**Hand-over note: visit to a university robotics laboratory**

The laboratory needs a quadcopter of the 650 class (650 mm between opposite motors). It must pick foam bricks off open ground, carry them to a wall and release them on command, with nobody near. The laboratory's own technicians assemble and repair it. They want 10 a year.

- **Brick:** 285 x 190 x 190 mm, 1 kg, with a steel plate of 110 x 200 x 1 mm on top. The rated payload is 1.5 kg, for heavier bricks later.
- **Pickup:** bricks lie up to 8° off level. The aircraft comes down at up to 0.3 m/s and up to 25 mm off centre in each direction. It must report whether it holds the brick.
- **Flight:** 8 minutes' hover with 1.5 kg on one charge. The laboratory charges six-cell, 22.2 V packs. Take-off mass is 6 kg at most, payload included.
- **Storage:** it stands on its own feet and at most 280 mm high, for the van's shelves.
- **Their electronics:** a bare computer board, 102 mm square, M3 holes at 90 x 95 mm, 19 V; an autopilot of 44 x 84 x 12 mm; a depth camera of 90 x 25 x 25 mm, two M3 at 45 mm; a fisheye camera; a laser rangefinder. The last two must see the ground past a carried brick.
- **Site:** hot, dry, sand and dust, no rain.
- **Upkeep:** packs change without tools. Legs get broken, and one must come off in the field without disturbing the motor's wiring.
- **Safety pilot:** must tell nose from tail at a distance and stop the motors by radio.
- **Cost:** €1,500 an aircraft for parts and material, their electronics not counted, and nothing for tooling.

We are a small sheet-metal, machining and printing shop. We can't cut carbon laminate, and we have one fitter for this job.

# The design

**What the brief means in newtons**

I budget 3.5 kg for the empty aircraft. With 1.5 kg on board, four rotors of 20 N each give 80 / (5.0 x 9.81) = 1.6 g. The gripper's load is therefore 1.5 x 9.81 x 1.6 = 24 N, and each arm's is 20 N at its motor. A gentle touchdown on two feet puts about 19 N on each, closer in, so thrust governs the arms there. A landing at 0.3 m/s hits harder, and its load on legs and arms has to be worked out before release.

**1. Lift within a 650 mm diagonal**

Neighbouring motors stand 325 x √2 = 460 mm apart. Propellers of 381 mm (15 inch) leave 79 mm between tips; 17 inch would leave 28 mm.

The pieces and wires add up to about 3.9 kg, over my budget, so I size the drive for 5.4 kg: 13.2 N a rotor.
- Ideal power is 13.2 N x 7.0 m/s = 92 W. At a rotor efficiency of 0.65 that is 141 W at the shaft.
- At about 4,900 rpm this takes 0.28 N m. The 4114 motor is rated at 0.3 N m, with 0.45 at peak. It drives directly, without a reducer.

**2. One pack, hung underneath**

With motors and controllers at 0.78, the rotors draw about 33 A and the electronics about 3 A. Using 80% of 8 Ah gives 6.4 / 36 x 60 = 10.7 minutes. A second 1.1 kg pack would bring take-off to 6.5 kg, over the limit.

On top, the pack would compete with the computer for room. Below, it lies on a tray on four 55 mm posts and slides out at the tail once two hook-and-loop straps are open. A rubber mat keeps it from creeping.

**3. A centre that our shop can cut**

Carbon laminate would be lighter, but we can't cut it. Two plates of 1.5 mm aluminium 6061-T6 stand 22 mm apart, with milled clamps between them. An arm's moment, 20 N x 239 mm, becomes a couple of about 200 N in the two plates. The price is some 60 g, by estimate.

The arms are bought carbon tubes, 16 x 14 mm. At the clamp's outer face the stress is 20 x 225 / 166 mm³ = 27 MPa. Aluminium tubes of that size would add about 15 g each.

Printed ferrules line both tube ends. Their rims stop on root clamp and motor mount, so the 274 mm tube length sets the motor radius and the fitter measures nothing. The motor leads run inside.

**4. Legs that break alone**

A leg in one piece with the motor mount would take the wiring with it. The budget has nothing for a mould, so each leg is a PETG print with a split collar, four screws and four nuts, 45 mm inboard of the motor. A mortise in the collar fits the flat heel of the aluminium motor mount, so a sideways push on the foot goes into metal clamps. The mounts are milled because printed ones would creep beside a warm motor. Tail legs, mounts and motor trim are red, the nose ones black.

**5. Holding a brick by its plate**

Claws need actuators and room beside the brick, which a wall doesn't give. Permanent magnets hold without power but need a drive to push the brick off. I take two bought 12 V electromagnets, 40 mm across, with no moving part.

The 1 mm plate saturates and sets the pull:
- Flux per magnet is 2.0 T x π x 18 mm x 1 mm = 113 µWb.
- Over the core and rim areas this gives about 35 N, so 70 N for both against 24 N.

They get full pack voltage for 0.5 s at pickup, then 12 V on average. A small board under the tray switches them and reads a Hall sensor beside each, which reports the grip. The magnets sit 76 mm apart, so they cover 116 mm of the 200 mm plate and leave 42 mm for error lengthwise and 35 mm across.

**6. Off-centre, tilted and still coming down**

On a rigid head, a brick gripped 25 mm off centre pries at the magnets: 24 N x 45 mm about the far rim against 70 N x 20 mm, a margin of only 1.3 before any swing. A passive gimbal with its pivot 17 mm above the pole faces lets the brick swing under the pivot. With its plate, the brick has its centre of mass 96.5 mm below the pivot. It then hangs at atan(25/96.5) = 14.5°, and the pull passes 4.4 mm from the magnets' centre line. The gimbal allows 18° each way. At the top of the slide's stroke the guide's mouth cuts this to 10°.

A fixed head takes the 0.3 m/s touchdown as a blow, and needs legs that reach past it. With 20 mm of ground clearance they would be 190 mm long and the aircraft 285 mm high. Instead the head slides up 28 mm on a sprung rod. Magnets hang 20 mm below the 150 mm legs, so 8 mm of stroke remains when it stands.
- The spring (0.7 mm wire, 25 coils) has 0.22 N/mm and pushes with 2.4 to 8.4 N.
- At an 18° swing the side pull is 7.4 N. The bush carries 37 N, or 0.26 MPa on 14 x 10 mm.

**7. Eyes beside the brick**

Under the body, the brick would blind every sensor. A printed rail on the front right arm carries all three. The rangefinder leans 18° outward; its nearer barrel looks past the top edge of a level brick, gripped 25 mm off centre, with about 27 mm to spare, and more further down. The fisheye camera stands 30 mm outside that brick's edge. The depth camera is over the brick's corner, so it serves the approach only. The sensors move the centre of mass a few millimetres, which the rotors trim.

**8. Power and cables**

One XT90 plug is the hard disconnect. A distribution board between the plates feeds four speed controllers and three fused branches. The controllers have no fuse, since a blown one would drop the aircraft; they limit current instead. The autopilot's supply and throttle leads have different plugs, so they can't be swapped. The gripper's leads hang in slack loops that follow the slide. The radio receiver lets the safety pilot cut all throttles.

**Making ten a year**

- Plates, tray and propeller caps: laser-cut aluminium, flat, with no bends.
- Clamps, motor mounts, magnet bar, gimbal ring: milled aluminium.
- Slide rod: turned aluminium, black anodised; hard anodising, which its sliding shank needs in sand, isn't in the model yet. Spring seat: turned acetal.
- Legs, collars, holders, guard, rail, gripper guide: printed PETG. Legs lie on their outer face, so landing loads run along the layers.
- Pads and mat: cut from adhesive sheet.
- Distribution and gripper boards: FR4, assembled. Spring: coiled stainless wire.
- Bought: motors, propellers, tubes, magnets, bush, posts, electronics.

**Assembly**

1. Fit posts, distribution board and speed controllers to the lower plate; plug in the autopilot's two leads.
2. Build each arm: motor on mount, outer ferrule, mount, leg.
3. Slide the arms into loose root clamps, glue the inner ferrules, draw the arms back against them and thread the motor leads through.
4. Lay the frame upside down on a surface plate, with its motors on four equal rings that clear the shafts, tighten the clamps, then fit the upper plate.
5. Add autopilot, receiver, converter, sensor rail, computer and guard.
6. Build the gripper on the tray at the bench and screw the tray to its posts.
7. Strap in the pack, check spin directions and grip signal, unplug the pack, and fit propellers last.

**Check against the brief**

- Payload 1.5 kg: met on thrust, 80 N against 53 N of weight. Hover torque is within 10% of the motor's rating, a thin margin in hot air, so steady hover isn't shown: the windings' temperature has to be measured, and a larger motor fitted if they overheat.
- Take-off mass: 5.4 kg by estimate against 6 kg; to be weighed.
- Hover: 10.7 minutes calculated against 8; to be tested.
- Standing height: met, 150 + 95 = 245 mm against 280.
- Brick 8° off level: met with the aircraft level, 10° at the worst point of the stroke. That leaves 2° for its own lean, which the autopilot must keep to at touchdown.
- 25 mm off centre: met at rest, 14.5° of 18° used on each axis. Swinging in flight can reach the stops, where the brick pries at the magnets; that load is still to be calculated, then tested.
- 0.3 m/s: the spring stores 0.15 J of about 0.18 J and the stop takes the rest; to be tested, with a stiffer spring if the knock is too hard.
- Holding: 70 N calculated. A brick gripped 25 mm off both ways hangs at 20° in all and pulls sideways with 24 x sin 20° = 8 N. Only friction takes that, and it needs a coefficient of 0.17, a thin margin for bare metal in dust, so a sure hold against sliding is missed. Before release, the pole faces need a thin rubber facing. Its gap costs some pull, and a trial with the bought magnets has to set its thickness; the model doesn't have it. The hold falls quickly on thinner plate, and a power failure drops the brick, so the operating instructions close the flight area to people while the aircraft flies. With the facing in place, pull, sliding on a dusty 1 mm plate, release and grip signal are to be tested.
- Their electronics: met, all mount on their own holes or on foam.
- View past the brick: met for a level brick. Hung 25 mm off centre, it reaches 70 cos 14.5° + 208 sin 14.5° = 120 mm sideways, inside the fisheye camera's 150 mm; to be tested with a swinging one.
- Sand and heat: to be tested. The computer's fan is open, and the motor bearings have only shields: the fan needs a dust filter, the bearings a replacement interval, the slide rod hard anodising, and the PETG clamps a creep check at the site's heat.
- Pack change without tools: met, two straps and a plug.
- Leg change: met, four screws, wiring untouched.
- Nose from tail: to be tested at distance. Radio stop: provided, to be tested.
- Cost: not shown; parts and material must be priced against the €1,500. Flat laser-cut plates, printed holders, bought tubes and a gripper without actuators serve it, and nothing needs a mould.
- Ten a year with one fitter, assembly and repair by the laboratory: not shown; the first build must give the hours, and a technician's trial assembly and repair the rest.

design.py (build123d, millimetres) builds the pieces and their assembly, and ends with product, the parts list, where each made piece names the folder of its shop programs. Its other words: bodies: what moves as one, the first standing still; joins: how the copies of a body hold; joints: a tree, each at 0 in the pose drawn; holds_by: the pair that keeps a setting, or hand, or load; lifted: off the floor for this move; stops: copies that meet at the end of a range; springs: their two ends; order: each copy with the way it comes from, and how far; show: about six seconds of the product at work; yearly: how many are made in a year; spec: the ratings, loads, sizes and flows of such a product; drives: what moves each axis; tools: tool points with their payload; balances: it walks, flies, swims or balances; harnesses: wires and cables with their ends, holds and runs, cut to length. Part 1 of 3:

FILE: design.py
"""Brick-carrying quadcopter of the 650 class, with a sprung, gimballed magnet gripper.

The black-legged arms point to the nose (+y), the red-legged ones to the tail.
Sizes ending in _Z count from the plane of the arm axes, those ending in _R run along an arm.
"""
import math

from build123d import *


UP = (Align.CENTER, Align.CENTER, Align.MIN)
DOWN = (Align.CENTER, Align.CENTER, Align.MAX)
M3, M3_PITCH, M3_CORE, M3_CLEAR, M5_CLEAR = 3, 0.5, 2.5, 3.4, 5.5
M3_INSERT, INSERT_L = 4, 5  # heat-set insert
NUT_AF, NUT_H, LOCKNUT_H = 5.5, 2.4, 4  # M3: ISO 4032, and ISO 10511 with its nylon insert
NUT_POCKET, NUT_POCKET_H, NUT_Z = 5.7, 2.7, -4  # slots that keep the nuts of the printed collars
EDGE = 0.4  # broken edges and lead-ins
BOSS_D = 7  # printed bosses
TAPE = 1  # double-sided foam tape
LOOP_D = 24  # turns of slack cable, over the sensor rail and beside the gripper

# Frame
ARM_Z = 371.7
ARM_ANGLES = (45, -45, -135, 135)  # front right, rear right, rear left, front left
BLACK_ARMS, RED_ARMS = (0, 3), (1, 2)
MOTOR_R = 325
TUBE_D, TUBE_WALL, TUBE_L = 16, 1, 274  # carbon tube 16 x 14
FERRULE_L, FERRULE_BORE, FERRULE_PLAY = 5, 11.2, 0.2  # keeps the motor leads off the tube's sawn edge
FERRULE_RIM, FERRULE_RIM_D = 1, 18  # the rims stop on root clamp and motor mount, and so set the arm's length
SPLIT = 0.4  # gap that the screws of each tube clamp draw on
PLATE_T, TRAY_T, PLATE_GAP = 1.5, 2, 22
BELLY_Z, DECK_Z = -PLATE_GAP / 2 - PLATE_T, PLATE_GAP / 2 + PLATE_T
PLATE_QUARTER = [(84, 57, 4), (57, 84, 4), (45, 72, 10)]  # corners as x, y, radius
CLAMP_R, CLAMP_L, CLAMP_W, CLAMP_CORNER = 86, 28, 32, 3
TUBE_R = CLAMP_R - CLAMP_L / 2
CLAMP_SCREWS = (20, 24)
CLAMP_WINDOW = (12, 28, 3.5)

# Motor mount, about the motor's axis with x outward
MOUNT_HALF = [(36, 7, 4), (22, 16.5, 6), (0, 21, 30), (-42, 15, 2)]
MOUNT_POCKET_HALF = [(12.5, 16.5, 3.5), (0, 19, 20), (-23.5, 15.5, 3.5)]
MOUNT_WINDOW_HALF = [(33.5, 6, 3.5), (21, 14.5, 3.5)]  # the leads curl down through it into the tube
MOUNT_TOP_Z, MOUNT_ROOF_Z, MOUNT_CAP_Z = 10.5, 8.3, -10
MOUNT_SCREWS = [(x, y) for x in (-27.5, 16.5) for y in (-12, 12)]
MOUNT_OPENING = 12  # under the shaft's end
MOUNT_CAP_BEVEL = 1
NOSE_FROM, NOSE_TIP_Z = 24, 4  # both halves slope to the tip
TENON_L, TENON_Z, TENON_PLAY = 6, 4, 0.15  # the flat heel of both halves keys the leg's collar against turning
TENON_ROOT = MOUNT_HALF[-1][0] + TENON_L

# Motor 4114, from its mounting face
MOTOR_D, MOTOR_H, MOTOR_PCD = 46, 29, 25  # four M3 on a 25 mm circle
BASE_D, BASE_T, BEARING_TUBE_D, BEARING_TUBE_H = 44, 4.5, 13, 22.5
STATOR_D, STATOR_H, STATOR_FOOT, STATOR_YOKE_D, SLOTS = 41, 14, 8, 27, 24
TOOTH_W, COIL_W, COIL_L, COIL_OVER = 1.8, 3.4, 5.5, 1.8
POLES, AIR_GAP, POLE_T, POLE_W = 22, 0.3, 1.2, 4.6
RING_FOOT, RING_TOP = 6, 23.5
SHAFT_D, BEARING_D, BEARING_W = 4, 9, 4  # bearing 684
BEARING_FEET = (2.5, BEARING_TUBE_H - BEARING_W)
SHIM_T, CLIP_T, CLIP_GROOVE_D = 0.5, 0.6, 3.2  # DIN 6799
CLIP_FOOT = BEARING_FEET[0] - SHIM_T - CLIP_T
MOTOR_LEAD_X = 17

# Propeller 15 x 5.5 inch: 4 mm pilot, two M3 at 12 mm
PROP_D, PROP_PITCH, PROP_HUB_D, PROP_HUB_H, PROP_SCREWS = 381, 140, 22, 6, 12
PROP_ROWS = [(9, 11, 4), (22, 19, 3.6), (40, 30, 3.2), (62, 37, 2.9), (90, 36, 2.5),
             (120, 31, 2.1), (150, 24, 1.6), (175, 17, 1.2), (PROP_D / 2, 7, 0.8)]  # radius, chord, thickness
PROP_RISE = 3  # of the tips
PROP_ANGLES = (-3, -13, 62, 32)
PROP_CAP_D, PROP_CAP_T = 20, 2

# Leg, about its own axis with x outward
FOOT_Z = -150
LEG_ROWS = [(FOOT_Z, 16, 17), (-75, 17, 20), (-65, 17, 23), (-12, 18, 26), (0, 18, 22)]  # z, along the arm, across it
LEG_BACK, LEG_CORNER, LEG_BEVEL = 9, 6, 3
LEG_R = MOTOR_R + TENON_ROOT - LEG_BACK
COLLAR_D, COLLAR_L = 23, 29
EAR_OUT, EAR_Z = 18, 10  # the collar is in halves, so that a leg comes off alone
EAR_HOLES = [(x, y) for x in (-15, -4) for y in (-13, 13)]
GUSSET_W, GUSSET_Z = 14, -32

# Battery bay
POST_L, POST_D, POST_THREAD, POST_GRID = 55, 6, 9, (76, 110)
TRAY_Z = BELLY_Z - POST_L - TRAY_T
TRAY_QUARTER = [(43, 60, 5), (28, 75, 6)]
PAD, PAD_CORNER, PAD_HOLE_D, MAT_T, MAT_HOLE_D = (60, 140, 2), 8, 7, 1, 3
BATTERY, BATTERY_CORNER = (66, 168, 45), 3
BATTERY_Z = TRAY_Z + TRAY_T + PAD[2] + MAT_T
BATTERY_LEAD = (22, 10)  # across the pack, and above its underside
STRAP_Y, STRAP_W, STRAP_T = 38, 20, 1.2

# Power, between and under the plates
BOARD_T, BOARD_HOLE = 1.6, 3.2
PEG_HOLE, PDB_PEG, GRIP_PEG = 3, (17.5, -64), (21, -3)  # the Micro-Fit 3.0 sockets of the gripper's supply
VOLTS = 22.2
PDB_HALF = [(24, -68, 2), (24, -20, 2), (42, -20, 2), (42, 20, 2), (24, 20, 2), (24, 42, 2)]
PDB_HOLES = [(x, y) for x in (-19, 19) for y in (-42, 37)]
PDB_LIFT, PDB_TRAY_T = 4, 1.2
PDB_Z = -PLATE_GAP / 2 + PDB_LIFT
PDB_PAD_X, PDB_LEAD_PITCH, PDB_LEAD_HOLE = 38, 10.4, 1.9  # where the speed controllers' leads are soldered in
PDB_SIGNAL_X, PDB_SIGNAL_Y, PDB_BRANCH_X = 29, 7, -6
ESC, ESC_X, ESC_Y = (30, 17, 6), 68, 12
ESC_SIDES = ((1, 1), (1, -1), (-1, -1), (-1, 1))
ESC_Z = BELLY_Z - TAPE - ESC[2] / 2
BULLET_PITCH = 5
TIE_W, TIE_T = 2.5, 1

# Upper stack
PILOT, PILOT_Y, PILOT_PAD, PILOT_PAD_GRID = (44, 84, 12), -24, (12, 12, 6), (28, 66)
PILOT_Z = DECK_Z + PILOT_PAD[2]
PILOT_PORTS = {"power": (22, 31, 0, 6), "motors": (22, 17, 0, 10), "range": (10, 42, 90, 4),
               "satellite": (-22, 26, 180, 6), "radio": (-22, -8, 180, 5), "serial": (-22, -28, 180, 6)}  # x, y, heading, pins
RECEIVER, RECEIVER_AT = (28, 17, 7), (-66, -31)
CONVERTER, CONVERTER_AT = (26, 40, 12), (-12, 46)
STACK_Y, SPACER_L, SPACER_GRID = 7, 20, (76, 60)
COMPUTER_W, COMPUTER_HOLES, COMPUTER_Z = 102, (90, 95), 54.5  # NUC board, 4 x 4 inch
HOLDER_Z = DECK_Z + SPACER_L
HOLDER_FLOOR, HOLDER_WALL, HOLDER_WALL_H, PILLAR_D, STACK_RIM = 3.6, 1.8, 18, 9, 5
HOLDER_WINDOW, HOLDER_WINDOW_GRID = (28, 39, 6), (35, 46)
VENT, VENT_PITCH, VENTS = (10, 4), 10, 8
USB_X, USB_DROPS, JACK_X, JACK_DROP = 28, (4, 12.5), -34, 6  # sockets under the computer's board
COOLER_H = 11
GUARD_POST_L, GUARD_THREAD, GUARD_UNDERCUT = 25, 6, 1.5 * M3_PITCH
GUARD_T, GUARD_BAR, GUARD_RIB = 3, 7, 6
ARCH_H, ARCH_T = 4, 3  # along both sides of the guard
GUARD_Z = COMPUTER_Z + BOARD_T + GUARD_POST_L
SATELLITE_D, SATELLITE_H, CROWN_D, CROWN_H = 52, 10, 58, 6

# Sensor rail on the front right arm, with x along the arm
RAIL_Z, RAIL_T = 9, 3
RAIL_OUTLINE = [(101.5, -17.5, 1), (114, -17.5, 3), (118, -32, 4), (138, -32, 3), (146, -45, 4), (200, -45, 4), (204, -17.5, 3),
                (214, -17.5, 1), (214, 17.5, 1), (198, 17.5, 4), (188, 34, 4), (127, 34, 4), (117, 17.5, 4), (101.5, 17.5, 1)]
SADDLE_R, SADDLE_L, SADDLE_W, SADDLE_SCREWS = (106.5, 209), 10, 35, 25
RAIL_CAP_Z = -8.5
RAIL_RIB_W, RAIL_RIB_H, RAIL_RIB_ROOT = 4, 5, (206, -15)  # from the fisheye camera's bosses to the outer saddle
DEPTH, DEPTH_AT, DEPTH_SCREWS = (90, 25, 25), (157.5, 24), 45  # two M3 at 45 mm
RANGE, RANGE_CORNER, RANGE_AT, RANGE_SCREWS, RANGE_THREAD = (48, 20, 20), 4, (142, -22), 36, 8
RANGE_CANT, RANGE_Z = 18, 5.5
RANGE_GRIP, RANGE_SPOT_D = 5, 6.4  # spot faces of its screws
RANGE_SEAT = Pos(*RANGE_AT, RANGE_Z) * Rot(-RANGE_CANT, 0, 0)
BARREL_D, BARREL_L, BARREL_PITCH = 13, 20, 27
FISHEYE_W, FISHEYE_AT, FISHEYE_Z = 33, (186, -27), 3
FISHEYE_SCREWS, FISHEYE_PORT_X, FISHEYE_PORT = [(7, -11.5), (-7, 11.5)], -5, (8, 4.5, 5.4)
RAIL_TIES = [(154, -38, 90), (116, -11, 180)]  # x, y and the cable's heading
RAIL_TIE_SLOT, RAIL_TIE_PITCH = (4, 2), 7
LENS_D, LENS_HOLDER_H, LENS_RING_D, LENS_RING_T, LENS_POST_L, LENS_LOBE_D = 20, 11, 32, 3, 30, 9
LENS_RING_Z = FISHEYE_Z - BOARD_T - LENS_POST_L - LENS_RING_T

# Gripper
MAGNET_FACE_Z, MAGNET_D, MAGNET_H, MAGNET_PITCH = -170, 40, 20, 76
PIVOT_Z, STROKE, TILT = -153, 28, 18  # 8 of the stroke are left when the feet stand; the empty head hangs level under the pivot
HEAD_ROLL, HEAD_PITCH = 3, -2
GUIDE_D, GUIDE_L, GUIDE_FLANGE, GUIDE_FLANGE_T, GUIDE_SCREWS = 25, 49.5, 36, 6, 26
GUIDE_NOSE = (6, 2)  # its end tapers: length, and depth a side
GUIDE_PLAY, GUIDE_TIE_Z, GUIDE_VENT_D, GUIDE_VENT_Z = 0.4, -94, 2.5, -81
GUIDE_LIP, GUIDE_MOUTH, DRILL_SLOPE = 1.8, 14.6, 0.6  # the bush is shut in between this lip and the rod's collar
BRIDGE, BRIDGE_TUNNEL = (8, 5, 4.2), (4, 2.1)  # tie bridge on the guide
BUSH_D, BUSH_L, BUSH_LEAD, BUSH_JOINT = 16, 10, (0.6, 0.2), 0.2  # ISO 3547 wrapped bush
ROD_D, ROD_PLAY, ROD_TOP, ROD_SHOULDER = 14, 0.06, 53, 8  # heights over the pivot
ROD_COLLAR_D, ROD_COLLAR_H, ROD_FLATS = 20, 4, 17
NECK_D, TONGUE_W, TONGUE_END, TONGUE_TOP = 10, 6, 3.5, 6.5
SHANK = (ROD_D - ROD_PLAY) / 2
ROD_PROFILE = [(NECK_D / 2 - EDGE, -TONGUE_END), (NECK_D / 2, EDGE - TONGUE_END), (NECK_D / 2, ROD_SHOULDER - EDGE), (SHANK - EDGE, ROD_SHOULDER - EDGE),
               (SHANK, ROD_SHOULDER), (SHANK, ROD_TOP - ROD_COLLAR_H - ROD_COLLAR_D / 2 + SHANK), (ROD_COLLAR_D / 2, ROD_TOP - ROD_COLLAR_H)]
SPRING_D, SPRING_WIRE, SPRING_COILS, SPRING_FREE = 8, 0.7, 25, 69
SPRING_BORE, SPRING_BORE_L = 9, 30
SPRING_FITTED = SPRING_BORE_L + STROKE
SEAT_D, SEAT_RIM, SEAT_PIN_D, SEAT_PIN_L = 22, 1.5, 6, 20
SEAT_H = TRAY_Z - PIVOT_Z - ROD_TOP - STROKE  # the rod's upper stop
SEAT_BODY_D = SEAT_D - 2 * (SEAT_H - SEAT_RIM)
PIN_D, PIN_PRESS, PIN_RUN, PIN_MOUTH = 3, 2.98, 3.03, 3.6  # ISO 2338 pin in reamed holes; the bar's walls keep it in
SHOULDER_D, SHOULDER_L, SHOULDER_THREAD, SHOULDER_PLAY = 4, 6, 7, 0.1  # shoulder screws 4 x 6, M3
SHOULDER_HEAD_D, SHOULDER_HEAD_H, SHOULDER_NECK_D, SHOULDER_NECK_L = 7, 3, 2.2, 1.5
GIMBAL, GIMBAL_CORNER, GIMBAL_PLAY = (28, 14, 7), 1.5, 0.2
GIMBAL_WINDOW = (NECK_D / math.cos(math.radians(TILT)) + GIMBAL[2] * math.tan(math.radians(TILT)), TONGUE_W + GIMBAL_PLAY)
BAR_SEAT, BAR_OVER, BAR_UNDER = MAGNET_FACE_Z + MAGNET_H - PIVOT_Z, 4, 7.5  # magnet seats, and the hub's top and underside
BAR_QUARTER = [(GIMBAL[0] / 2 + SHOULDER_L - 0.3, 10, 6), (11, 20, 7), (11, 49, 10)]
BAR_T, BAR_HUB_L, BAR_TROUGH = 4, 35, 28
BAR_SOCKET = (GIMBAL[0] + 2 * GIMBAL_PLAY, 20, 3.5)
BAR_FLOOR = GIMBAL[1] / 2 * math.sin(math.radians(TILT)) + GIMBAL[2] / 2 * math.cos(math.radians(TILT))  # the ring lands on it
LUG, LUG_Y, LUG_H, LUG_HOLE, LUG_HOLE_H = (8, 5, 1.5), 24, 5.5, 3, 2.2  # the leads are tied to these
HALL, HALL_LIFT = (9, 4, 11), 1
GRIP_BOARD, GRIP_BOARD_Y, GRIP_BOARD_HOLES, GRIP_BOARD_LIFT = (50, 46), -42, (42, 38), 3
GRIP_SOCKET_X, GRIP_SOCKET_Y = 8.5, 16  # the magnets' sockets, from the board's middle

BRICK, BRICK_PLATE = (190, 285, 190), (110, 200, 1)
BRICK_OFFSET, BRICK_YAW = (17, 17), 2


def both_sides(half):
    """Corners on the +y side, listed toward -x, with their mirror images."""
    return half + [(x, -y, r) for x, y, r in reversed(half)]


def left_and_right(half):
    """Corners on the +x side, listed toward +y, with their mirror images."""
    return half + [(-x, y, r) for x, y, r in reversed(half)]


def outline(corners):
    """A polygon through corners (x, y, radius), anticlockwise."""
    with BuildSketch() as shape:
        Polygon(*[(x, y) for x, y, _ in corners], align=None)
        for x, y, radius in corners:
            fillet(shape.vertices().sort_by_distance((x, y, 0))[0], radius)
    return shape.sketch


def grid(across, along, y=0):
    return [(i * across / 2, y + j * along / 2) for i in (-1, 1) for j in (-1, 1)]


def turned(x, y, angle):
    return tuple(Vector(x, y).rotate(Axis.Z, angle))[:2]


PLATE_OUTLINE = both_sides(left_and_right(PLATE_QUARTER))
TRAY_OUTLINE = both_sides(left_and_right(TRAY_QUARTER))
BAR_OUTLINE = both_sides(left_and_right(BAR_QUARTER))
BAR_HOLES = [(0, k * MAGNET_PITCH / 2) for k in (-1, 0, 1)]  # sand falls out through the middle one
CLAMP_HOLES = [turned(CLAMP_R + x, y, angle) for angle in ARM_ANGLES for x, y in grid(*CLAMP_SCREWS)]
MOTOR_HOLES = [turned(MOTOR_PCD / 2, 0, angle) for angle in (45, 135, 225, 315)]
LOWER_HOLES = CLAMP_HOLES + PDB_HOLES + grid(*POST_GRID)
UPPER_HOLES = CLAMP_HOLES + grid(*SPACER_GRID, STACK_Y)
PAD_HOLES = grid(GUIDE_SCREWS, GUIDE_SCREWS) + grid(*GRIP_BOARD_HOLES, GRIP_BOARD_Y)  # screw heads lie within the pad
TRAY_HOLES = grid(*POST_GRID) + PAD_HOLES
SADDLE_HOLES = [(r, side * SADDLE_SCREWS / 2) for r in SADDLE_R for side in (-1, 1)]
DEPTH_HOLES = [(DEPTH_AT[0] + side * DEPTH_SCREWS / 2, DEPTH_AT[1]) for side in (-1, 1)]
RANGE_HOLES = [(side * RANGE_SCREWS / 2, 0) for side in (-1, 1)]
FISHEYE_HOLES = [(FISHEYE_AT[0] + x, FISHEYE_AT[1] + y) for x, y in FISHEYE_SCREWS]

# Windows as x, y, width, length, corner radius
LOWER_WINDOWS = [(0, -2, 34, 56, 8), (0, 56, 52, 16, 6),
                 *[(side * 42, 0, 16, 40, 4) for side in (-1, 1)],  # the speed controllers' leads
                 *[(side * ESC_X, 0, 4, 8, 1.5) for side in (-1, 1)],  # their ties
                 *[(x, y, 4, 3.5, 1.5) for x, y in grid(2 * ESC_X, 2 * ESC_Y + ESC[1] + 2.5)],
                 *[(x, y, 6, 12, 2.5) for x, y in grid(152, 72)], *[(x, y, 4, 3.5, 1.5) for x, y in grid(152, 43.5)]]  # tie bridges at the rim
UPPER_WINDOWS = [(0, PILOT_Y, 34, 46, 8), (-36, 8, 18, 30, 6), (18, 48, 20, 30, 6), (-64, 6, 22, 38, 6),
                 (64, -10, 22, 50, 6), (64, 28.5, 5, 3.5, 1.5), (64, 37.5, 5, 3.5, 1.5),
                 (PDB_SIGNAL_X + 5, 0, 26, 34, 6)]  # over the sockets of the flight controller's leads
TRAY_WINDOWS = [(0, 42, 44, 44, 8), (0, GRIP_BOARD_Y, 28, 30, 6),
                *[(x, y, 3.5, STRAP_W + 3, 1.5) for x, y in grid(BATTERY[0] + 3.5, 2 * STRAP_Y)]]


# ---------------------------------------------------------------- frame

def cut_plate(corners, windows, holes, thickness):
    with BuildPart() as plate:
        extrude(outline(corners), thickness)
        with BuildSketch():
            for x, y, width, length, radius in windows:
                with Locations((x, y)):
                    RectangleRounded(width, length, radius)
            with Locations(*holes):
                Circle(M3_CLEAR / 2)
        extrude(amount=thickness, mode=Mode.SUBTRACT)
    return plate.part


def make_lower_plate():
    return cut_plate(PLATE_OUTLINE, LOWER_WINDOWS, LOWER_HOLES, PLATE_T)


def make_upper_plate():
    return cut_plate(PLATE_OUTLINE, UPPER_WINDOWS, UPPER_HOLES, PLATE_T)


def make_battery_tray():
    return cut_plate(TRAY_OUTLINE, TRAY_WINDOWS, TRAY_HOLES, TRAY_T)


def root_clamp(hole):
    with BuildPart() as clamp:
        with BuildSketch(Plane.XY.offset(SPLIT / 2)):
            RectangleRounded(CLAMP_L, CLAMP_W, CLAMP_CORNER)
            RectangleRounded(*CLAMP_WINDOW, mode=Mode.SUBTRACT)
            with Locations(*grid(*CLAMP_SCREWS)):
                Circle(hole / 2, mode=Mode.SUBTRACT)
        extrude(amount=(PLATE_GAP - SPLIT) / 2)
        chamfer(clamp.faces().sort_by(Axis.Z)[-1].outer_wire().edges(), EDGE)
        Cylinder(TUBE_D / 2, 2 * CLAMP_L, rotation=(0, 90, 0), mode=Mode.SUBTRACT)
    return clamp.part


def make_lower_clamp():
    return root_clamp(M3_CLEAR)


def make_upper_clamp():
    return root_clamp(M3)


def make_arm_tube():
    with BuildPart() as tube:
        with BuildSketch(Plane.YZ):
            Circle(TUBE_D / 2)
            Circle(TUBE_D / 2 - TUBE_WALL, mode=Mode.SUBTRACT)
        extrude(amount=TUBE_L)
        chamfer(tube.edges().filter_by(GeomType.CIRCLE).group_by(SortBy.RADIUS)[-1], EDGE)
    return tube.part


def make_tube_ferrule():
    """The tube's end lies on z = 0."""
    with BuildPart() as ferrule:
        Cylinder(FERRULE_RIM_D / 2, FERRULE_RIM, align=DOWN)
        Cylinder((TUBE_D - FERRULE_PLAY) / 2 - TUBE_WALL, FERRULE_L, align=UP)
        chamfer(ferrule.edges().group_by(Axis.Z)[-1], EDGE / 2)
        Hole(FERRULE_BORE / 2)
        chamfer(ferrule.edges().group_by(Axis.Z)[0].sort_by(SortBy.RADIUS)[0], 2 * EDGE)
    return ferrule.part


def mount_half(top, roof, hole, bevel):
    with BuildPart() as half:
        extrude(Plane.XY.offset(SPLIT / 2) * outline(both_sides(MOUNT_HALF)), top - SPLIT / 2)
        chamfer(half.edges().group_by(Axis.Z)[-1], bevel)
        with BuildSketch(Plane.XZ):
            Polygon((NOSE_FROM, top), (MOUNT_HALF[0][0], NOSE_TIP_Z), (MOUNT_HALF[0][0] + 1, NOSE_TIP_Z), (MOUNT_HALF[0][0] + 1, top), align=None)
            with Locations((TENON_ROOT, TENON_Z)):
                Rectangle(2 * TENON_L, top, align=(Align.MAX, Align.MIN))
        extrude(amount=MOTOR_D, both=True, mode=Mode.SUBTRACT)
        extrude(outline(both_sides(MOUNT_POCKET_HALF)), roof, mode=Mode.SUBTRACT)
        extrude(outline(both_sides(MOUNT_WINDOW_HALF)), top, mode=Mode.SUBTRACT)
        with BuildSketch(Plane.YZ.offset(TUBE_R + TUBE_L - MOTOR_R)):
            Circle(TUBE_D / 2)
        extrude(amount=-TUBE_L, mode=Mode.SUBTRACT)
        with Locations(*MOUNT_SCREWS):
            Hole(hole / 2)
    return half.part


def make_motor_mount():
    with BuildPart() as mount:
        add(mount_half(MOUNT_TOP_Z, MOUNT_ROOF_Z, M3, EDGE))
        Hole(MOUNT_OPENING / 2)
        with Locations(*MOTOR_HOLES):
            Hole(M3_CLEAR / 2)
    return mount.part


def make_mount_cap():
    return mount_half(-MOUNT_CAP_Z, -MOUNT_CAP_Z, M3_CLEAR, MOUNT_CAP_BEVEL)


def nut_slots(holes):
    """Each nut slides in from its side of the collar."""
    with BuildSketch(Plane.XY.offset(NUT_Z)) as slots:
        with Locations(*[Location((x, y), math.copysign(90, y)) for x, y in holes]):
            RegularPolygon(NUT_POCKET / 2, 6, major_radius=False)
            Rectangle(EAR_OUT, NUT_POCKET, align=(Align.MIN, Align.CENTER))
    return slots.sketch


def mortise():
    """For the motor mount's tenon; it ends in two ramps, which print without support."""
    end, half = LEG_BACK - TENON_L - TENON_PLAY, TENON_Z + TENON_PLAY
    with BuildSketch(Plane.XZ) as slot:
        Polygon((LEG_BACK, -half), (LEG_BACK, half), (end, half), (end - half, 0), (end, -half), align=None)
    return slot.sketch


def leg_collar():
    """Before it is split and bored."""
    with BuildPart() as collar:
        with BuildSketch(Plane.YZ.offset(LEG_BACK)):
            Circle(COLLAR_D / 2)
            RectangleRounded(2 * EAR_OUT, 2 * EAR_Z, 1.5)
        extrude(amount=-COLLAR_L)
    return collar.part


def make_leg_cap():
    with BuildPart() as cap:
        add(leg_collar())
        split(bisect_by=Plane.XY.offset(SPLIT), keep=Keep.TOP)
        Cylinder(TUBE_D / 2, 2 * COLLAR_L, rotation=(0, 90, 0), mode=Mode.SUBTRACT)
        extrude(mortise(), EAR_OUT, both=True, mode=Mode.SUBTRACT)
        with Locations(*EAR_HOLES):
            Hole(M3_CLEAR / 2)
    return cap.part


def make_leg():
    with BuildPart() as leg:
        for z, along, across in LEG_ROWS:
            with BuildSketch(Plane.XY.offset(z)) as row:
                with Locations((LEG_BACK - along / 2, 0)):
                    Rectangle(along, across)
                fillet(row.vertices().group_by(Axis.X)[0], LEG_CORNER)
                chamfer(row.vertices().group_by(Axis.X)[-1], LEG_BEVEL)
        loft(ruled=True)
        with BuildSketch(Plane.XZ):  # gusset
            Polygon((0, 0), (LEG_BACK - COLLAR_L, 0), (LEG_BACK - COLLAR_L, GUSSET_Z / 2), (1 - LEG_BACK, GUSSET_Z), (0, GUSSET_Z), align=None)
        extrude(amount=GUSSET_W / 2, both=True)
        add(leg_collar())
        split(bisect_by=Plane.XY.offset(-SPLIT), keep=Keep.BOTTOM)
        Cylinder(TUBE_D / 2, 2 * COLLAR_L, rotation=(0, 90, 0), mode=Mode.SUBTRACT)
        extrude(mortise(), EAR_OUT, both=True, mode=Mode.SUBTRACT)
        with Locations(*EAR_HOLES):
            Cylinder(M3_CLEAR / 2, EAR_Z, align=DOWN, mode=Mode.SUBTRACT)
        extrude(nut_slots(EAR_HOLES), -NUT_POCKET_H, mode=Mode.SUBTRACT)
    return leg.part


def make_tray_post():
    """Round spacer, M3 at both ends."""
    with BuildPart() as post:
        Cylinder(POST_D / 2, POST_L, align=UP)
        chamfer(post.edges().filter_by(GeomType.CIRCLE), EDGE)
        with Locations(Pos(0, 0, POST_L), Rot(180, 0, 0)):
            Hole(M3 / 2, POST_THREAD)
            Hole(M3_CORE / 2, POST_THREAD + 2)
    return post.part


def make_propeller_cap():
    with BuildPart() as cap:
        Cylinder(PROP_CAP_D / 2, PROP_CAP_T, align=UP)
        Hole(SHAFT_D / 2 + 0.1)
        with GridLocations(0, PROP_SCREWS, 1, 2):
            Hole(M3_CLEAR / 2)
    return cap.part


def slab(width, length, thickness, corner=2):
    with BuildPart() as pad:
        with BuildSketch():
            RectangleRounded(width, length, corner)
        extrude(amount=thickness)
    return pad.part


def make_battery_pad():
    with BuildPart() as pad:
        add(slab(*PAD, PAD_CORNER))
        with Locations(*PAD_HOLES):
            Hole(PAD_HOLE_D / 2)
    return pad.part


def make_grip_mat():
    with BuildPart() as mat:
        add(slab(*PAD[:2], MAT_T, PAD_CORNER))
        with Locations(*PAD_HOLES):  # a key reaches the screws underneath
            Hole(MAT_HOLE_D / 2)
    return mat.part


def make_damping_pad():
    return slab(*PILOT_PAD)


# ---------------------------------------------------------------- circuit boards

def make_distribution_board():
    with BuildPart() as board:
        extrude(outline(left_and_right(PDB_HALF)), BOARD_T)
        with Locations(*PDB_HOLES):
            Hole(BOARD_HOLE / 2)
        with Locations(PDB_PEG):
            Hole(PEG_HOLE / 2)
        with Locations(*grid(2 * PDB_PAD_X, 2 * ESC_Y)):
            with GridLocations(0, PDB_LEAD_PITCH, 1, 2):
                Hole(PDB_LEAD_HOLE / 2)
    return board.part


def make_gripper_board():
    with BuildPart() as board:
        add(slab(*GRIP_BOARD, BOARD_T))
        with Locations(*grid(*GRIP_BOARD_HOLES)):
            Hole(BOARD_HOLE / 2)
        with Locations(GRIP_PEG):
            Hole(PEG_HOLE / 2)
    return board.part


# ---------------------------------------------------------------- printed holders

def make_board_tray():
    with BuildPart() as tray:
        with BuildSketch():
            with Locations((0, (PDB_HALF[0][1] + PDB_HALF[-1][1]) / 2)):
                RectangleRounded(2 * PDB_HALF[0][0] + 2, PDB_HALF[-1][1] - PDB_HALF[0][1] + 2, 4)
        extrude(amount=PDB_TRAY_T)
        with Locations(*PDB_HOLES):
            Cylinder(BOSS_D / 2, PDB_LIFT, align=UP)
            Hole(M3_CLEAR / 2)
    return tray.part


def make_computer_holder():
    across, along = COMPUTER_HOLES
    height = COMPUTER_Z - HOLDER_Z
    with BuildPart() as holder:
        with BuildSketch():
            RectangleRounded(across + 2 * STACK_RIM, along + 2 * STACK_RIM, STACK_RIM)
            with GridLocations(*HOLDER_WINDOW_GRID, 2, 2):
                RectangleRounded(*HOLDER_WINDOW, mode=Mode.SUBTRACT)
        extrude(amount=HOLDER_FLOOR)
        with GridLocations(across + PILLAR_D / 2, 0, 2, 1):
            Box(HOLDER_WALL, along, HOLDER_WALL_H, align=UP)
        with BuildSketch(Plane.YZ):  # vents
            with Locations((0, (HOLDER_FLOOR + HOLDER_WALL_H) / 2)):
                with GridLocations(VENT_PITCH, 0, VENTS, 1):
                    SlotOverall(*VENT, rotation=90)
        extrude(amount=across, both=True, mode=Mode.SUBTRACT)
        with Locations(*grid(*COMPUTER_HOLES)):
            Cylinder(PILLAR_D / 2, height, align=UP)
            with Locations((0, 0, height)):
                Hole(M3_INSERT / 2, INSERT_L + 2)
        with Locations(*grid(*SPACER_GRID)):
            Hole(M3_CLEAR / 2)
    return holder.part


def make_guard():
    across, along = COMPUTER_HOLES
    crown = Vector(0, -STACK_Y)  # over the frame's centre
    with BuildPart() as guard:
        with BuildSketch():
            RectangleRounded(across + 2 * STACK_RIM, along + 2 * STACK_RIM, STACK_RIM)
            RectangleRounded(across + 2 * (STACK_RIM - GUARD_BAR), along + 2 * (STACK_RIM - GUARD_BAR), 2 * STACK_RIM, mode=Mode.SUBTRACT)
        extrude(amount=GUARD_T)
        for corner in grid(*COMPUTER_HOLES):  # ribs that rise to the crown
            reach = Vector(corner) - crown
            with BuildSketch(Plane(crown, x_dir=reach, z_dir=reach.cross(Vector(0, 0, 1)))):
                Polygon((0, 0), (reach.length - STACK_RIM, 0), (reach.length - STACK_RIM, GUARD_T),
                        (SATELLITE_D / 2, GUARD_T + CROWN_H), (0, GUARD_T + CROWN_H), align=None)
            extrude(amount=GUARD_RIB / 2, both=True)
        with BuildSketch(*[Plane.YZ.offset(side * across / 2) for side in (-1, 1)]):  # arches from post to post
            with BuildLine():
                arch = ThreePointArc((STACK_RIM - along / 2, GUARD_T), (0, GUARD_T + ARCH_H), (along / 2 - STACK_RIM, GUARD_T))
                Line(arch @ 1, arch @ 0)
            make_face()
        extrude(amount=ARCH_T / 2, both=True)
        with Locations(crown):
            Cylinder(CROWN_D / 2, GUARD_T + CROWN_H, align=UP)
            with Locations((0, 0, GUARD_T)):
                Cylinder(SATELLITE_D / 2 + 0.5, CROWN_H, align=UP, mode=Mode.SUBTRACT)
            with Locations((-CROWN_D / 2, 0, GUARD_T)):  # the receiver's lead
                Box(10, 8, CROWN_H, align=UP, mode=Mode.SUBTRACT)
        with Locations(*grid(*COMPUTER_HOLES)):
            Hole(M3_CLEAR / 2)
    return guard.part


def make_sensor_rail():
    with BuildPart() as rail:
        extrude(Plane.XY.offset(RAIL_Z) * outline(RAIL_OUTLINE), RAIL_T)
        with BuildSketch(Plane.XY.offset(RAIL_Z)):
            with Locations(*[(r, 0) for r in SADDLE_R]):
                RectangleRounded(SADDLE_L, SADDLE_W, 1)
        extrude(amount=SPLIT - RAIL_Z)
        with BuildSketch(Plane.XY.offset(RAIL_Z)):
            for boss in FISHEYE_HOLES:
                SlotCenterPoint((Vector(boss) + RAIL_RIB_ROOT) / 2, boss, RAIL_RIB_W)
        extrude(amount=-RAIL_RIB_H)
        with BuildSketch(Plane.YZ):
            Circle(TUBE_D / 2)
        extrude(amount=MOTOR_R, mode=Mode.SUBTRACT)
        with Locations(*[(x, y, FISHEYE_Z) for x, y in FISHEYE_HOLES]):
            Cylinder(BOSS_D / 2, RAIL_Z - FISHEYE_Z, align=UP)
        with BuildSketch(Plane(RANGE_SEAT)):  # the rangefinder's wedge
            RectangleRounded(*RANGE[:2], RANGE_CORNER)
        extrude(amount=2 * RANGE_GRIP)
        split(bisect_by=Plane.XY.offset(RAIL_Z + RAIL_T), keep=Keep.BOTTOM)
        with Locations(*[RANGE_SEAT * Pos(x, y, 2 * RANGE_GRIP) for x, y in RANGE_HOLES]):
            CounterBoreHole(M3_CLEAR / 2, RANGE_SPOT_D / 2, RANGE_GRIP, 2 * RANGE_GRIP)
        with Locations(*SADDLE_HOLES, *DEPTH_HOLES, *FISHEYE_HOLES):
            Hole(M3_CLEAR / 2)
        with BuildSketch(Plane.XY.offset(RAIL_Z)):
            with Locations(*[Location((x, y), heading) for x, y, heading in RAIL_TIES]):
                with GridLocations(0, RAIL_TIE_PITCH, 1, 2):
                    Rectangle(*RAIL_TIE_SLOT)
        extrude(amount=RAIL_T, mode=Mode.SUBTRACT)
    return rail.part


def make_rail_cap():
    with BuildPart() as cap:
        with BuildSketch(Plane.YZ):
            Circle(COLLAR_D / 2)
            RectangleRounded(SADDLE_W, -2 * RAIL_CAP_Z, 1.5)
            Circle(TUBE_D / 2, mode=Mode.SUBTRACT)
        extrude(amount=SADDLE_L / 2, both=True)
        split(bisect_by=Plane.XY.offset(-SPLIT), keep=Keep.BOTTOM)
        with GridLocations(0, SADDLE_SCREWS, 1, 2):
            Hole(M3_CLEAR / 2)
        extrude(nut_slots([(0, side * SADDLE_SCREWS / 2) for side in (-1, 1)]), -NUT_POCKET_H, mode=Mode.SUBTRACT)
    return cap.part


def make_lens_guard():
    with BuildPart() as guard:
        with BuildSketch():
            Circle(LENS_RING_D / 2)
            with Locations(*FISHEYE_SCREWS):
                Circle(LENS_LOBE_D / 2)
        extrude(amount=LENS_RING_T)
        Hole(LENS_D / 2 + 0.25)
        with Locations(*FISHEYE_SCREWS):
            Hole(M3_CLEAR / 2)
    return guard.part


# ---------------------------------------------------------------- gripper

def make_gripper_guide():
    """Hangs from z = 0. The rod's collar runs between two flats and lands in a cone, just above the bush."""
    bore = (ROD_COLLAR_D + GUIDE_PLAY) / 2
    landing = PIVOT_Z + ROD_TOP - ROD_COLLAR_H - TRAY_Z + GUIDE_PLAY / 2
    seat, lip = BUSH_D / 2, GUIDE_LIP - GUIDE_L
    with BuildPart() as room:
        with BuildSketch(Plane.XZ):
            Polygon((0, 0), (0, lip - DRILL_SLOPE * seat), (seat, lip), (seat, landing - bore + seat), (bore, landing), (bore, 0), align=None)
        revolve(axis=Axis.Z)
        Box(GUIDE_D, ROD_FLATS + GUIDE_PLAY, 2 * GUIDE_L, mode=Mode.INTERSECT)
    with BuildPart() as guide:
        with BuildSketch():
            RectangleRounded(GUIDE_FLANGE, GUIDE_FLANGE, 5)
        extrude(amount=-GUIDE_FLANGE_T)
        Cylinder(GUIDE_D / 2, GUIDE_L, align=DOWN)
        fillet(guide.edges().filter_by(GeomType.CIRCLE).group_by(SortBy.RADIUS)[-1].sort_by(Axis.Z)[-1], 3)
        chamfer(guide.edges().group_by(Axis.Z)[0], *GUIDE_NOSE, reference=guide.faces().filter_by(GeomType.CYLINDER).sort_by(Axis.Z)[0])
        with BuildSketch(Plane.YZ):  # tie bridge, with a ramp for printing
            with Locations((GUIDE_D / 2 - 1, GUIDE_TIE_Z - TRAY_Z - 2)):
                Polygon((0, 0), (BRIDGE[2] + 1, 0), (BRIDGE[2] + 1, 3), (0, BRIDGE[2] + 4), align=None)
        extrude(amount=BRIDGE[0] / 2, both=True)
        with Locations((0, (GUIDE_D + BRIDGE_TUNNEL[1]) / 2 + 0.2, GUIDE_TIE_Z - TRAY_Z)):
            Box(*BRIDGE_TUNNEL, 4 * BRIDGE[1], mode=Mode.SUBTRACT)
        add(room.part, mode=Mode.SUBTRACT)
        Hole(GUIDE_MOUTH / 2)
        with Locations(Pos(0, 0, GUIDE_VENT_Z - TRAY_Z) * Rot(0, -90, 0)):  # lets the air out from behind the rod
            Cylinder(GUIDE_VENT_D / 2, GUIDE_D, align=UP, mode=Mode.SUBTRACT)
        Hole((SEAT_D + GUIDE_PLAY) / 2, SEAT_RIM - GUIDE_PLAY / 2)
        with Locations((0, 0, GUIDE_PLAY / 2 - SEAT_RIM)):  # the spring seat lies in a cone too
            Cone(ROD_D / 2, (SEAT_D + GUIDE_PLAY) / 2, (SEAT_D + GUIDE_PLAY - ROD_D) / 2, align=DOWN, mode=Mode.SUBTRACT)
        with Locations(*grid(GUIDE_SCREWS, GUIDE_SCREWS)):
            Hole(M3_INSERT / 2)
    return guide.part


def make_slide_rod():
    """About the pivot: tongue, shank, and the collar with its two flats."""
    collar = ROD_COLLAR_D / 2
    with BuildPart() as rod:
        with BuildSketch(Plane.XZ):
            Polygon((0, -TONGUE_END), *ROD_PROFILE, (collar, ROD_TOP - EDGE), (collar - EDGE, ROD_TOP), (0, ROD_TOP), align=None)
        revolve(axis=Axis.Z)
        with Locations((0, 0, ROD_TOP)):
            Hole(SPRING_BORE / 2, SPRING_BORE_L)
            with GridLocations(0, ROD_FLATS + ROD_D, 1, 2):
                Box(ROD_COLLAR_D, ROD_D, 2 * ROD_COLLAR_H, align=DOWN, mode=Mode.SUBTRACT)
        with Locations((0, 0, TONGUE_TOP)):
            with GridLocations(0, TONGUE_W + ROD_D, 1, 2):
                Box(ROD_D, ROD_D, TONGUE_TOP + TONGUE_END, align=DOWN, mode=Mode.SUBTRACT)
        with Locations(Plane.XZ):
            Hole(PIN_RUN / 2)
    return rod.part


def make_spring_seat():
    with BuildPart() as seat:
        Cylinder(SEAT_D / 2, SEAT_RIM, align=UP)
        with Locations((0, 0, SEAT_RIM)):
            Cone(SEAT_D / 2, SEAT_BODY_D / 2, SEAT_H - SEAT_RIM, align=UP)
        Cylinder(SEAT_PIN_D / 2, SEAT_H + SEAT_PIN_L, align=UP)
        chamfer(seat.edges().group_by(Axis.Z)[-1], 2 * EDGE)
    return seat.part


def ring(outside, bore, height):
    with BuildPart() as part:
        Cylinder(outside / 2, height, align=UP)
        Hole(bore / 2)
    return part.part


def make_gripper_spring():
    return ring(SPRING_D, SPRING_D - 2 * SPRING_WIRE, SPRING_FITTED)


def make_gimbal_ring():
    with BuildPart() as gimbal:
        with BuildSketch():
            RectangleRounded(*GIMBAL[:2], GIMBAL_CORNER)
            RectangleRounded(*GIMBAL_WINDOW, GIMBAL_CORNER, mode=Mode.SUBTRACT)
        extrude(amount=GIMBAL[2] / 2, both=True)
        with Locations(Plane.XZ.offset(GIMBAL[1] / 2), (-Plane.XZ).offset(GIMBAL[1] / 2)):
            CounterSinkHole(PIN_PRESS / 2, PIN_MOUTH / 2, GIMBAL[1] / 2, 90)
        with Locations(Plane.YZ):
            Hole(M3 / 2)
    return gimbal.part


def make_magnet_bar():
    """About the pivot. The hub with the gimbal's socket hangs between the magnets, and the guide dips into the trough above it."""
    rim = outline(BAR_OUTLINE)
    with BuildPart() as bar:
        extrude(Plane.XY.offset(BAR_SEAT) * rim, -BAR_SEAT - BAR_UNDER)
        Box(MAGNET_PITCH, BAR_HUB_L, MAGNET_PITCH, mode=Mode.INTERSECT)
        extrude(Plane.XY.offset(BAR_SEAT) * rim, BAR_T)
        with Locations((0, 0, BAR_OVER)):
            Box(MAGNET_PITCH, BAR_TROUGH, MAGNET_H, align=UP, mode=Mode.SUBTRACT)
        with BuildSketch(Plane.XY.offset(BAR_OVER)):
            RectangleRounded(*BAR_SOCKET)
        extrude(amount=-BAR_OVER - BAR_FLOOR, mode=Mode.SUBTRACT)
        with Locations(Plane.YZ):
            Hole((SHOULDER_D + SHOULDER_PLAY) / 2)
        with Locations(*BAR_HOLES):
            Hole(M5_CLEAR / 2)
        with BuildSketch(Plane.XY.offset(BAR_SEAT + BAR_T)):
            with GridLocations(0, 2 * LUG_Y, 1, 2):
                RectangleRounded(*LUG)
        extrude(amount=LUG_H)
        with Locations(*[(0, y, BAR_SEAT + BAR_T + LUG_HOLE_H) for y in (-LUG_Y, LUG_Y)]):
            Cylinder(LUG_HOLE / 2, LUG[1], rotation=(90, 0, 0), mode=Mode.SUBTRACT)
    return bar.part


def make_slide_bush():
    with BuildPart() as bush:
        Cylinder(BUSH_D / 2, BUSH_L, align=UP)
        chamfer(bush.edges().filter_by(GeomType.CIRCLE), *BUSH_LEAD, reference=bush.faces().filter_by(GeomType.CYLINDER)[0])
        Hole(ROD_D / 2)
        with Locations((0, -BUSH_D / 2)):
            Box(BUSH_JOINT, BUSH_D, BUSH_L, align=UP, mode=Mode.SUBTRACT)
    return bush.part


def make_magnet_cup():
    """Pole face on z = 0, one M5 in the back."""
    with BuildPart() as cup:
        Cylinder(MAGNET_D / 2, MAGNET_H, align=UP)
        chamfer(cup.edges().filter_by(GeomType.CIRCLE), 0.6)
        add(make_magnet_coil(), mode=Mode.SUBTRACT)
        with Locations((0, 0, MAGNET_H)):
            Hole(2.5, 10)
    return cup.part


def make_magnet_coil():
    return ring(MAGNET_D - 6, 18, MAGNET_H - 5)


def make_hall_sensor():
    """About the magnet's axis, potted to its flank."""
    with BuildPart() as sensor:
        with BuildSketch():
            with Locations((0, MAGNET_D / 2 + 1)):
                RectangleRounded(*HALL[:2], 1)
            Circle(MAGNET_D / 2, mode=Mode.SUBTRACT)
        extrude(amount=HALL[2])
    return sensor.part


def make_brick():
    with BuildPart() as brick:
        Box(*BRICK, align=DOWN)
        fillet(brick.edges(), 2)
    return brick.part


# ---------------------------------------------------------------- motor and propeller

def make_motor_base():
    with BuildPart() as base:
        Cylinder(BASE_D / 2, BASE_T, align=UP)
        chamfer(base.edges().group_by(Axis.Z)[0], 3)
        with BuildSketch():  # cooling openings, and the way out for the leads
            with PolarLocations(14, 3, 90, 270):
                SlotOverall(13, 7, rotation=90)
            with Locations((BASE_D / 2, 0)):
                RectangleRounded(2 * (BASE_D / 2 - MOTOR_LEAD_X), 10, 1)
        extrude(amount=BASE_T, mode=Mode.SUBTRACT)
        Cylinder(BEARING_TUBE_D / 2 + 1.5, STATOR_FOOT, align=UP)
        Cylinder(BEARING_TUBE_D / 2, BEARING_TUBE_H, align=UP)
        Hole(BEARING_D / 2 - 0.6)
        Cylinder(BEARING_D / 2, BEARING_FEET[0] + BEARING_W, align=UP, mode=Mode.SUBTRACT)
        with Locations((0, 0, BEARING_TUBE_H)):
            Hole(BEARING_D / 2, BEARING_W)
        with Locations(*MOTOR_HOLES):
            Hole(M3 / 2)
    return base.part


def make_stator_core():
    with BuildPart() as core:
        with BuildSketch(Plane.XY.offset(STATOR_FOOT)):
            Circle(STATOR_D / 2)
            Circle(STATOR_D / 2 - 1, mode=Mode.SUBTRACT)
            with PolarLocations(STATOR_D / 2, SLOTS, 180 / SLOTS):
                Rectangle(4, 1.4, mode=Mode.SUBTRACT)
            with PolarLocations((STATOR_D + STATOR_YOKE_D) / 4 - 0.5, SLOTS):
                Rectangle((STATOR_D - STATOR_YOKE_D) / 2, TOOTH_W)
            Circle(STATOR_YOKE_D / 2)
            Circle(BEARING_TUBE_D / 2, mode=Mode.SUBTRACT)
            with PolarLocations(10, 8):
                Circle(1.8, mode=Mode.SUBTRACT)
        extrude(amount=STATOR_H)
    return core.part


def make_stator_winding():
    """A coil on each tooth, linked under the stack."""
    with BuildPart() as coil:
        with BuildSketch(Plane.YZ.offset(STATOR_YOKE_D / 2 + 0.2)):
            with Locations((0, STATOR_FOOT + STATOR_H / 2)):
                RectangleRounded(COIL_W, STATOR_H + 2 * COIL_OVER, 1.2)
                Rectangle(TOOTH_W, STATOR_H, mode=Mode.SUBTRACT)
        extrude(amount=COIL_L)
    with BuildPart() as winding:
        with PolarLocations(0, SLOTS):
            add(coil.part)
        with Locations((0, 0, STATOR_FOOT - COIL_OVER - 0.6)):
            add(ring(STATOR_YOKE_D + 6, STATOR_YOKE_D + 3, 1))
    return winding.part


def make_magnet_ring():
    """The steel ring of the bell with its 22 magnets."""
    inside = STATOR_D / 2 + AIR_GAP
    with BuildPart() as rotor:
        with BuildSketch(Plane.XY.offset(STATOR_FOOT)):
            with PolarLocations(inside + 0.6 * POLE_T, POLES):
                Rectangle(1.2 * POLE_T, POLE_W)
        extrude(amount=STATOR_H)
        with Locations((0, 0, RING_FOOT)):
            add(ring(MOTOR_D, 2 * (inside + POLE_T), RING_TOP - RING_FOOT))
    return rotor.part


def make_motor_bell():
    rim, seat = MOTOR_D / 2, PROP_HUB_D / 2 - 1
    with BuildPart() as bell:
        with BuildSketch(Plane.XZ):
            Polygon((SHAFT_D / 2, BEARING_TUBE_H), (2.7, BEARING_TUBE_H), (2.7, RING_TOP), (seat, RING_TOP), (seat + 2, MOTOR_H - 3.5),
                    (rim - 3, MOTOR_H - 4), (rim - 1.5, RING_TOP), (rim, RING_TOP), (rim, MOTOR_H - 3.5), (rim - 2, MOTOR_H - 2),
                    (seat, MOTOR_H - 1), (seat, MOTOR_H), (SHAFT_D / 2, MOTOR_H), align=None)
        revolve(axis=Axis.Z)
        with BuildSketch(Plane.XY.offset(MOTOR_H)):  # air windows between six spokes
            with PolarLocations(15.5, 6):
                SlotOverall(12, 7, rotation=90)
        extrude(amount=RING_TOP - MOTOR_H, mode=Mode.SUBTRACT)
        with GridLocations(0, PROP_SCREWS, 1, 2):
            Hole(M3 / 2, MOTOR_H + 1)
    return bell.part


def make_motor_shaft():
    with BuildPart() as shaft:
        with Locations((0, 0, 0.3)):
            Cylinder(SHAFT_D / 2, MOTOR_H + PROP_HUB_H + 1, align=UP)
        chamfer(shaft.edges().filter_by(GeomType.CIRCLE), 0.3)
        with Locations((0, 0, CLIP_FOOT)):
            add(ring(SHAFT_D + 1, CLIP_GROOVE_D, CLIP_T + 0.05), mode=Mode.SUBTRACT)
    return shaft.part


def make_circlip():
    with BuildPart() as clip:
        with BuildSketch():
            Circle(3.5)
            Circle(CLIP_GROOVE_D / 2, mode=Mode.SUBTRACT)
            Polygon((0, -1.2), (4, -1.8), (4, 1.8), (0, 1.2), align=None, mode=Mode.SUBTRACT)
        extrude(amount=CLIP_T)
    return clip.part


def make_propeller_ccw():
    with BuildPart() as blade:
        for radius, chord, thick in PROP_ROWS:
            twist = min(math.degrees(math.atan(PROP_PITCH / (2 * math.pi * radius))), 0.65 * (radius - PROP_ROWS[0][0]))
            rise = PROP_HUB_H / 2 + PROP_RISE * (2 * radius / PROP_D) ** 2
            nose, tail = 0.45 * chord, -0.55 * chord
            with BuildSketch(Plane((radius, 0, rise), x_dir=Vector(0, 1, 0).rotate(Axis.X, twist), z_dir=(1, 0, 0))):
                with BuildLine():
                    Spline((tail, 0.2), (-0.2 * chord, 0.5 * thick), (0.2 * chord, 0.6 * thick), (nose, 0), tangents=((1, 0.15), (0, -1)), tangent_scalars=(1, 0.4))
                    Spline((nose, 0), (0.2 * chord, -0.35 * thick), (-0.2 * chord, -0.2 * thick), (tail, -0.2), tangents=((0, -1), (-1, 0)), tangent_scalars=(0.3, 1))
                    Line((tail, -0.2), (tail, 0.2))
                make_face()
        loft()
    with BuildPart() as propeller:
        Cylinder(PROP_HUB_D / 2, PROP_HUB_H, align=UP, rotation=(0, 0, 90))
        with PolarLocations(0, 2):
            add(blade.part)
        Hole(SHAFT_D / 2)
        with GridLocations(0, PROP_SCREWS, 1, 2):
            Hole(1.6)
    return propeller.part


def make_propeller_cw():
    with BuildPart() as propeller:
        add(make_propeller_ccw())
        mirror(about=Plane.XZ, mode=Mode.REPLACE)
    return propeller.part


# ---------------------------------------------------------------- bought electronics

def case(width, length, height, corner=2, edge=1):
    with BuildPart() as unit:
        add(slab(width, length, height, corner))
        fillet(unit.edges().group_by(Axis.Z)[-1], edge)
    return unit.part


def gh_socket(pins):
    """Sizes of the hollow of a JST GH socket: twice its depth, its width and its height."""
    return 7, 1.25 * pins + 1.6, 4.4


def make_battery():
    with BuildPart() as pack:
        Box(*BATTERY, align=UP)
        fillet(pack.edges(), BATTERY_CORNER)
        with BuildSketch(Plane.XZ.offset(BATTERY[1] / 2)):  # boot of the main leads
            with Locations(BATTERY_LEAD):
                SlotOverall(13, 8, rotation=90)
        extrude(amount=2, both=True)
        with Locations((-14, -BATTERY[1] / 2, BATTERY[2] - 10)):  # balance socket, JST XH 7
            Box(20, 12, 6, mode=Mode.SUBTRACT)
    return pack.part

def make_battery_strap():
    """Round the pack and under the tray, from the tray's underside."""
    height = BATTERY_Z + BATTERY[2] - TRAY_Z
    with BuildPart() as strap:
        with BuildSketch(Plane.XZ):
            for grow, mode in ((STRAP_T, Mode.ADD), (0, Mode.SUBTRACT)):
                half = BATTERY[0] / 2 + grow
                add(outline(left_and_right([(half, -grow, 0.1 + grow), (half, height + grow, BATTERY_CORNER + grow)])), mode=mode)
            with Locations((BATTERY[0] / 2 + STRAP_T, height / 2)):  # hook-and-loop lap
                Rectangle(STRAP_T, 34, align=(Align.MIN, Align.CENTER))
        extrude(amount=STRAP_W / 2, both=True)
    return strap.part


def make_speed_controller():
    """Sleeved; supply and signal leads at -x, three 3.5 mm bullet sockets at +x."""
    with BuildPart() as unit:
        Box(*ESC)
        fillet(unit.edges().filter_by(Axis.X), 1.5)
        with Locations(Plane.YZ.offset(ESC[0] / 2)):
            with GridLocations(BULLET_PITCH, 0, 3, 1):
                Hole(3.5 / 2, 7)
    return unit.part


def make_controller_tie():
    """Round a speed controller and the plate above it, about the controller's middle."""
    top = ESC[2] / 2 + TAPE + PLATE_T
    with BuildPart() as tie:
        with BuildSketch(Plane.YZ):
            for grow, mode in ((TIE_T, Mode.ADD), (0, Mode.SUBTRACT)):
                half = ESC[1] / 2 + grow
                add(outline(left_and_right([(half, -ESC[2] / 2 - grow, 1.5 + grow), (half, top + grow, 0.5 + grow)])), mode=mode)
        extrude(amount=TIE_W / 2, both=True)
        with Locations((0, 0, -ESC[2] / 2)):
            Box(4.7, 5, 3.6, align=DOWN)
    return tie.part


def make_flight_controller():
    with BuildPart() as unit:
        add(case(*PILOT, corner=5, edge=2))
        for x, y, heading, pins in PILOT_PORTS.values():
            with Locations(Location((x, y, PILOT[2] / 2), heading)):
                Box(*gh_socket(pins), mode=Mode.SUBTRACT)
    return unit.part


def make_radio_receiver():
    with BuildPart() as unit:
        add(case(*RECEIVER))
        with Locations((RECEIVER[0] / 2, 0, RECEIVER[2] / 2)):
            Box(*gh_socket(3), mode=Mode.SUBTRACT)
    return unit.part


def make_converter():
    with BuildPart() as unit:
        add(slab(*CONVERTER, corner=1))
        with Locations((0, 0, CONVERTER[2])):  # cooling grooves
            with GridLocations(4, 0, 6, 1):
                Box(2, CONVERTER[1], 2, align=DOWN, mode=Mode.SUBTRACT)
    return unit.part


def make_satellite_receiver():
    with BuildPart() as unit:
        Cylinder(SATELLITE_D / 2, SATELLITE_H, align=UP)
        fillet(unit.edges().group_by(Axis.Z)[-1], 4)
    return unit.part


def make_computer_board():
    """With its blower on top, and two memory modules and the drive underneath."""
    with BuildPart() as board:
        add(slab(COMPUTER_W, COMPUTER_W, BOARD_T, 4))
        with Locations(*grid(*COMPUTER_HOLES)):
            Hole(M3_CLEAR / 2)
        with Locations((20, 0)):
            Box(32, 64, 9, align=DOWN)
        with Locations((-24, 0)):
            Box(22, 60, 5, align=DOWN)
        with Locations((0, 0, BOARD_T)):
            add(blower())
    return board.part


def port_row(ports):
    """Sockets (x, width, height, mouths) under the board's edge at y = 0; a mouth is (drop, width, height)."""
    with BuildPart() as row:
        with Locations((0, -10)):
            Box(76, 8, 1.5, align=DOWN)
        for x, width, height, mouths in ports:
            with Locations((x, -8.5)):
                Box(width, 17, height, align=DOWN)
            with BuildSketch(Plane.XZ):
                for drop, across, high in mouths:
                    with Locations((x, -drop)):
                        if across == high:
                            Circle(across / 2)
                        else:
                            Rectangle(across, high)
            extrude(amount=12.5, mode=Mode.SUBTRACT)
    return row.part


def make_tail_ports():
    """Supply jack, HDMI, RJ45 and two USB-A."""
    return port_row([(JACK_X, 10, 11, [(JACK_DROP, 6, 6)]), (-16, 16, 7, [(3.5, 14, 4.6)]), (5, 16, 14, [(7, 11.8, 8.4)]),
                     (USB_X, 15, 16.5, [(drop, 12.5, 5.1) for drop in USB_DROPS])])


def make_nose_ports():
    """Two USB-A."""
    return port_row([(x, 15, 8, [(USB_DROPS[0], 12.5, 5.1)]) for x in (-USB_X, USB_X)])


def blower():
    with BuildPart() as cooler:
        extrude(outline([(-34, -38, 28), (34, -38, 14), (34, 48, 1), (-34, 48, 1)]), COOLER_H)
        with Locations((0, -6, COOLER_H)):  # blower inlet, hub and vanes
            Hole(22, COOLER_H - 3)
        with Locations((0, -6, 3)):
            Cylinder(11, COOLER_H - 4, align=UP)
            with PolarLocations(15.5, 15):
                Box(11, 0.8, COOLER_H - 5, rotation=(0, 0, 15), align=UP)
        with Locations((0, 42, 2)):  # outlet fins
            with GridLocations(4, 0, 16, 1):
                Box(2.6, 14, COOLER_H - 3, align=UP, mode=Mode.SUBTRACT)
    return cooler.part


def make_depth_camera():
    """Back on z = 0, looking down; USB-C in its inboard end."""
    with BuildPart() as camera:
        with BuildSketch():
            RectangleRounded(*DEPTH[:2], 8)
        extrude(amount=-DEPTH[2])
        fillet(camera.edges().group_by(Axis.Z)[0], 1.5)
        for x, d in ((-32, 7), (-17, 8), (12, 10), (33, 8)):  # colour camera, left imager, projector, right imager
            with Locations((x, 0, -DEPTH[2])):
                Cylinder(d / 2, 1.5, align=UP, mode=Mode.SUBTRACT)
        with GridLocations(DEPTH_SCREWS, 0, 2, 1):
            Hole(M3 / 2, 4)
        with Locations((-DEPTH[0] / 2, 0, -DEPTH[2] / 2)):
            Box(14, 3.2, 9, mode=Mode.SUBTRACT)
    return camera.part


def make_rangefinder():
    with BuildPart() as unit:
        with BuildSketch():
            RectangleRounded(*RANGE[:2], RANGE_CORNER)
        extrude(amount=-RANGE[2])
        with GridLocations(BARREL_PITCH, 0, 2, 1):
            Cylinder(BARREL_D / 2, RANGE[2] + BARREL_L, align=DOWN)
            with Locations((0, 0, -RANGE[2])):
                Cone(BARREL_D / 2, BARREL_D / 2 + 2.5, 4, align=DOWN)
            with Locations((0, 0, -RANGE[2] - BARREL_L)):
                Cylinder(BARREL_D / 2 - 1, 3, align=UP, mode=Mode.SUBTRACT)
        with GridLocations(RANGE_SCREWS, 0, 2, 1):
            Hole(M3 / 2, RANGE_THREAD)
        with Locations((-RANGE[0] / 2, 0, -RANGE[2] / 2)):
            Box(*gh_socket(4), mode=Mode.SUBTRACT)
    return unit.part


def make_fisheye_camera():
    """Board camera, its back on z = 0, with an M12 x 0.5 lens holder."""
    with BuildPart() as camera:
        with Locations((0, 0, -BOARD_T)):
            add(slab(FISHEYE_W, FISHEYE_W, BOARD_T))
        with Locations((0, 0, -BOARD_T - LENS_HOLDER_H)):
            add(ring(17, 12, LENS_HOLDER_H))
        with Locations(*FISHEYE_SCREWS):
            Hole(1.6)
        with Locations((FISHEYE_PORT_X, -FISHEYE_W / 2, FISHEYE_PORT[2] / 2)):
            Box(*FISHEYE_PORT, align=(Align.CENTER, Align.MIN, Align.CENTER))
            Box(*gh_socket(4), rotation=(0, 0, 90), mode=Mode.SUBTRACT)
    return camera.part


def make_fisheye_lens():
    """From the mouth of its holder."""
    front = LENS_RING_Z - FISHEYE_Z + BOARD_T + LENS_HOLDER_H + 1
    with BuildPart() as lens:
        with BuildSketch(Plane.XZ):
            with BuildLine():
                Polyline((0, front - 2), (0, 6), (6, 6), (6, 0), (7, 0), (7, front + 8), (LENS_D / 2, front + 5), (LENS_D / 2, front))
                TangentArc((0, front - 2), (LENS_D / 2, front), tangent=(1, 0))
            make_face()
        revolve(axis=Axis.Z)
    return lens.part
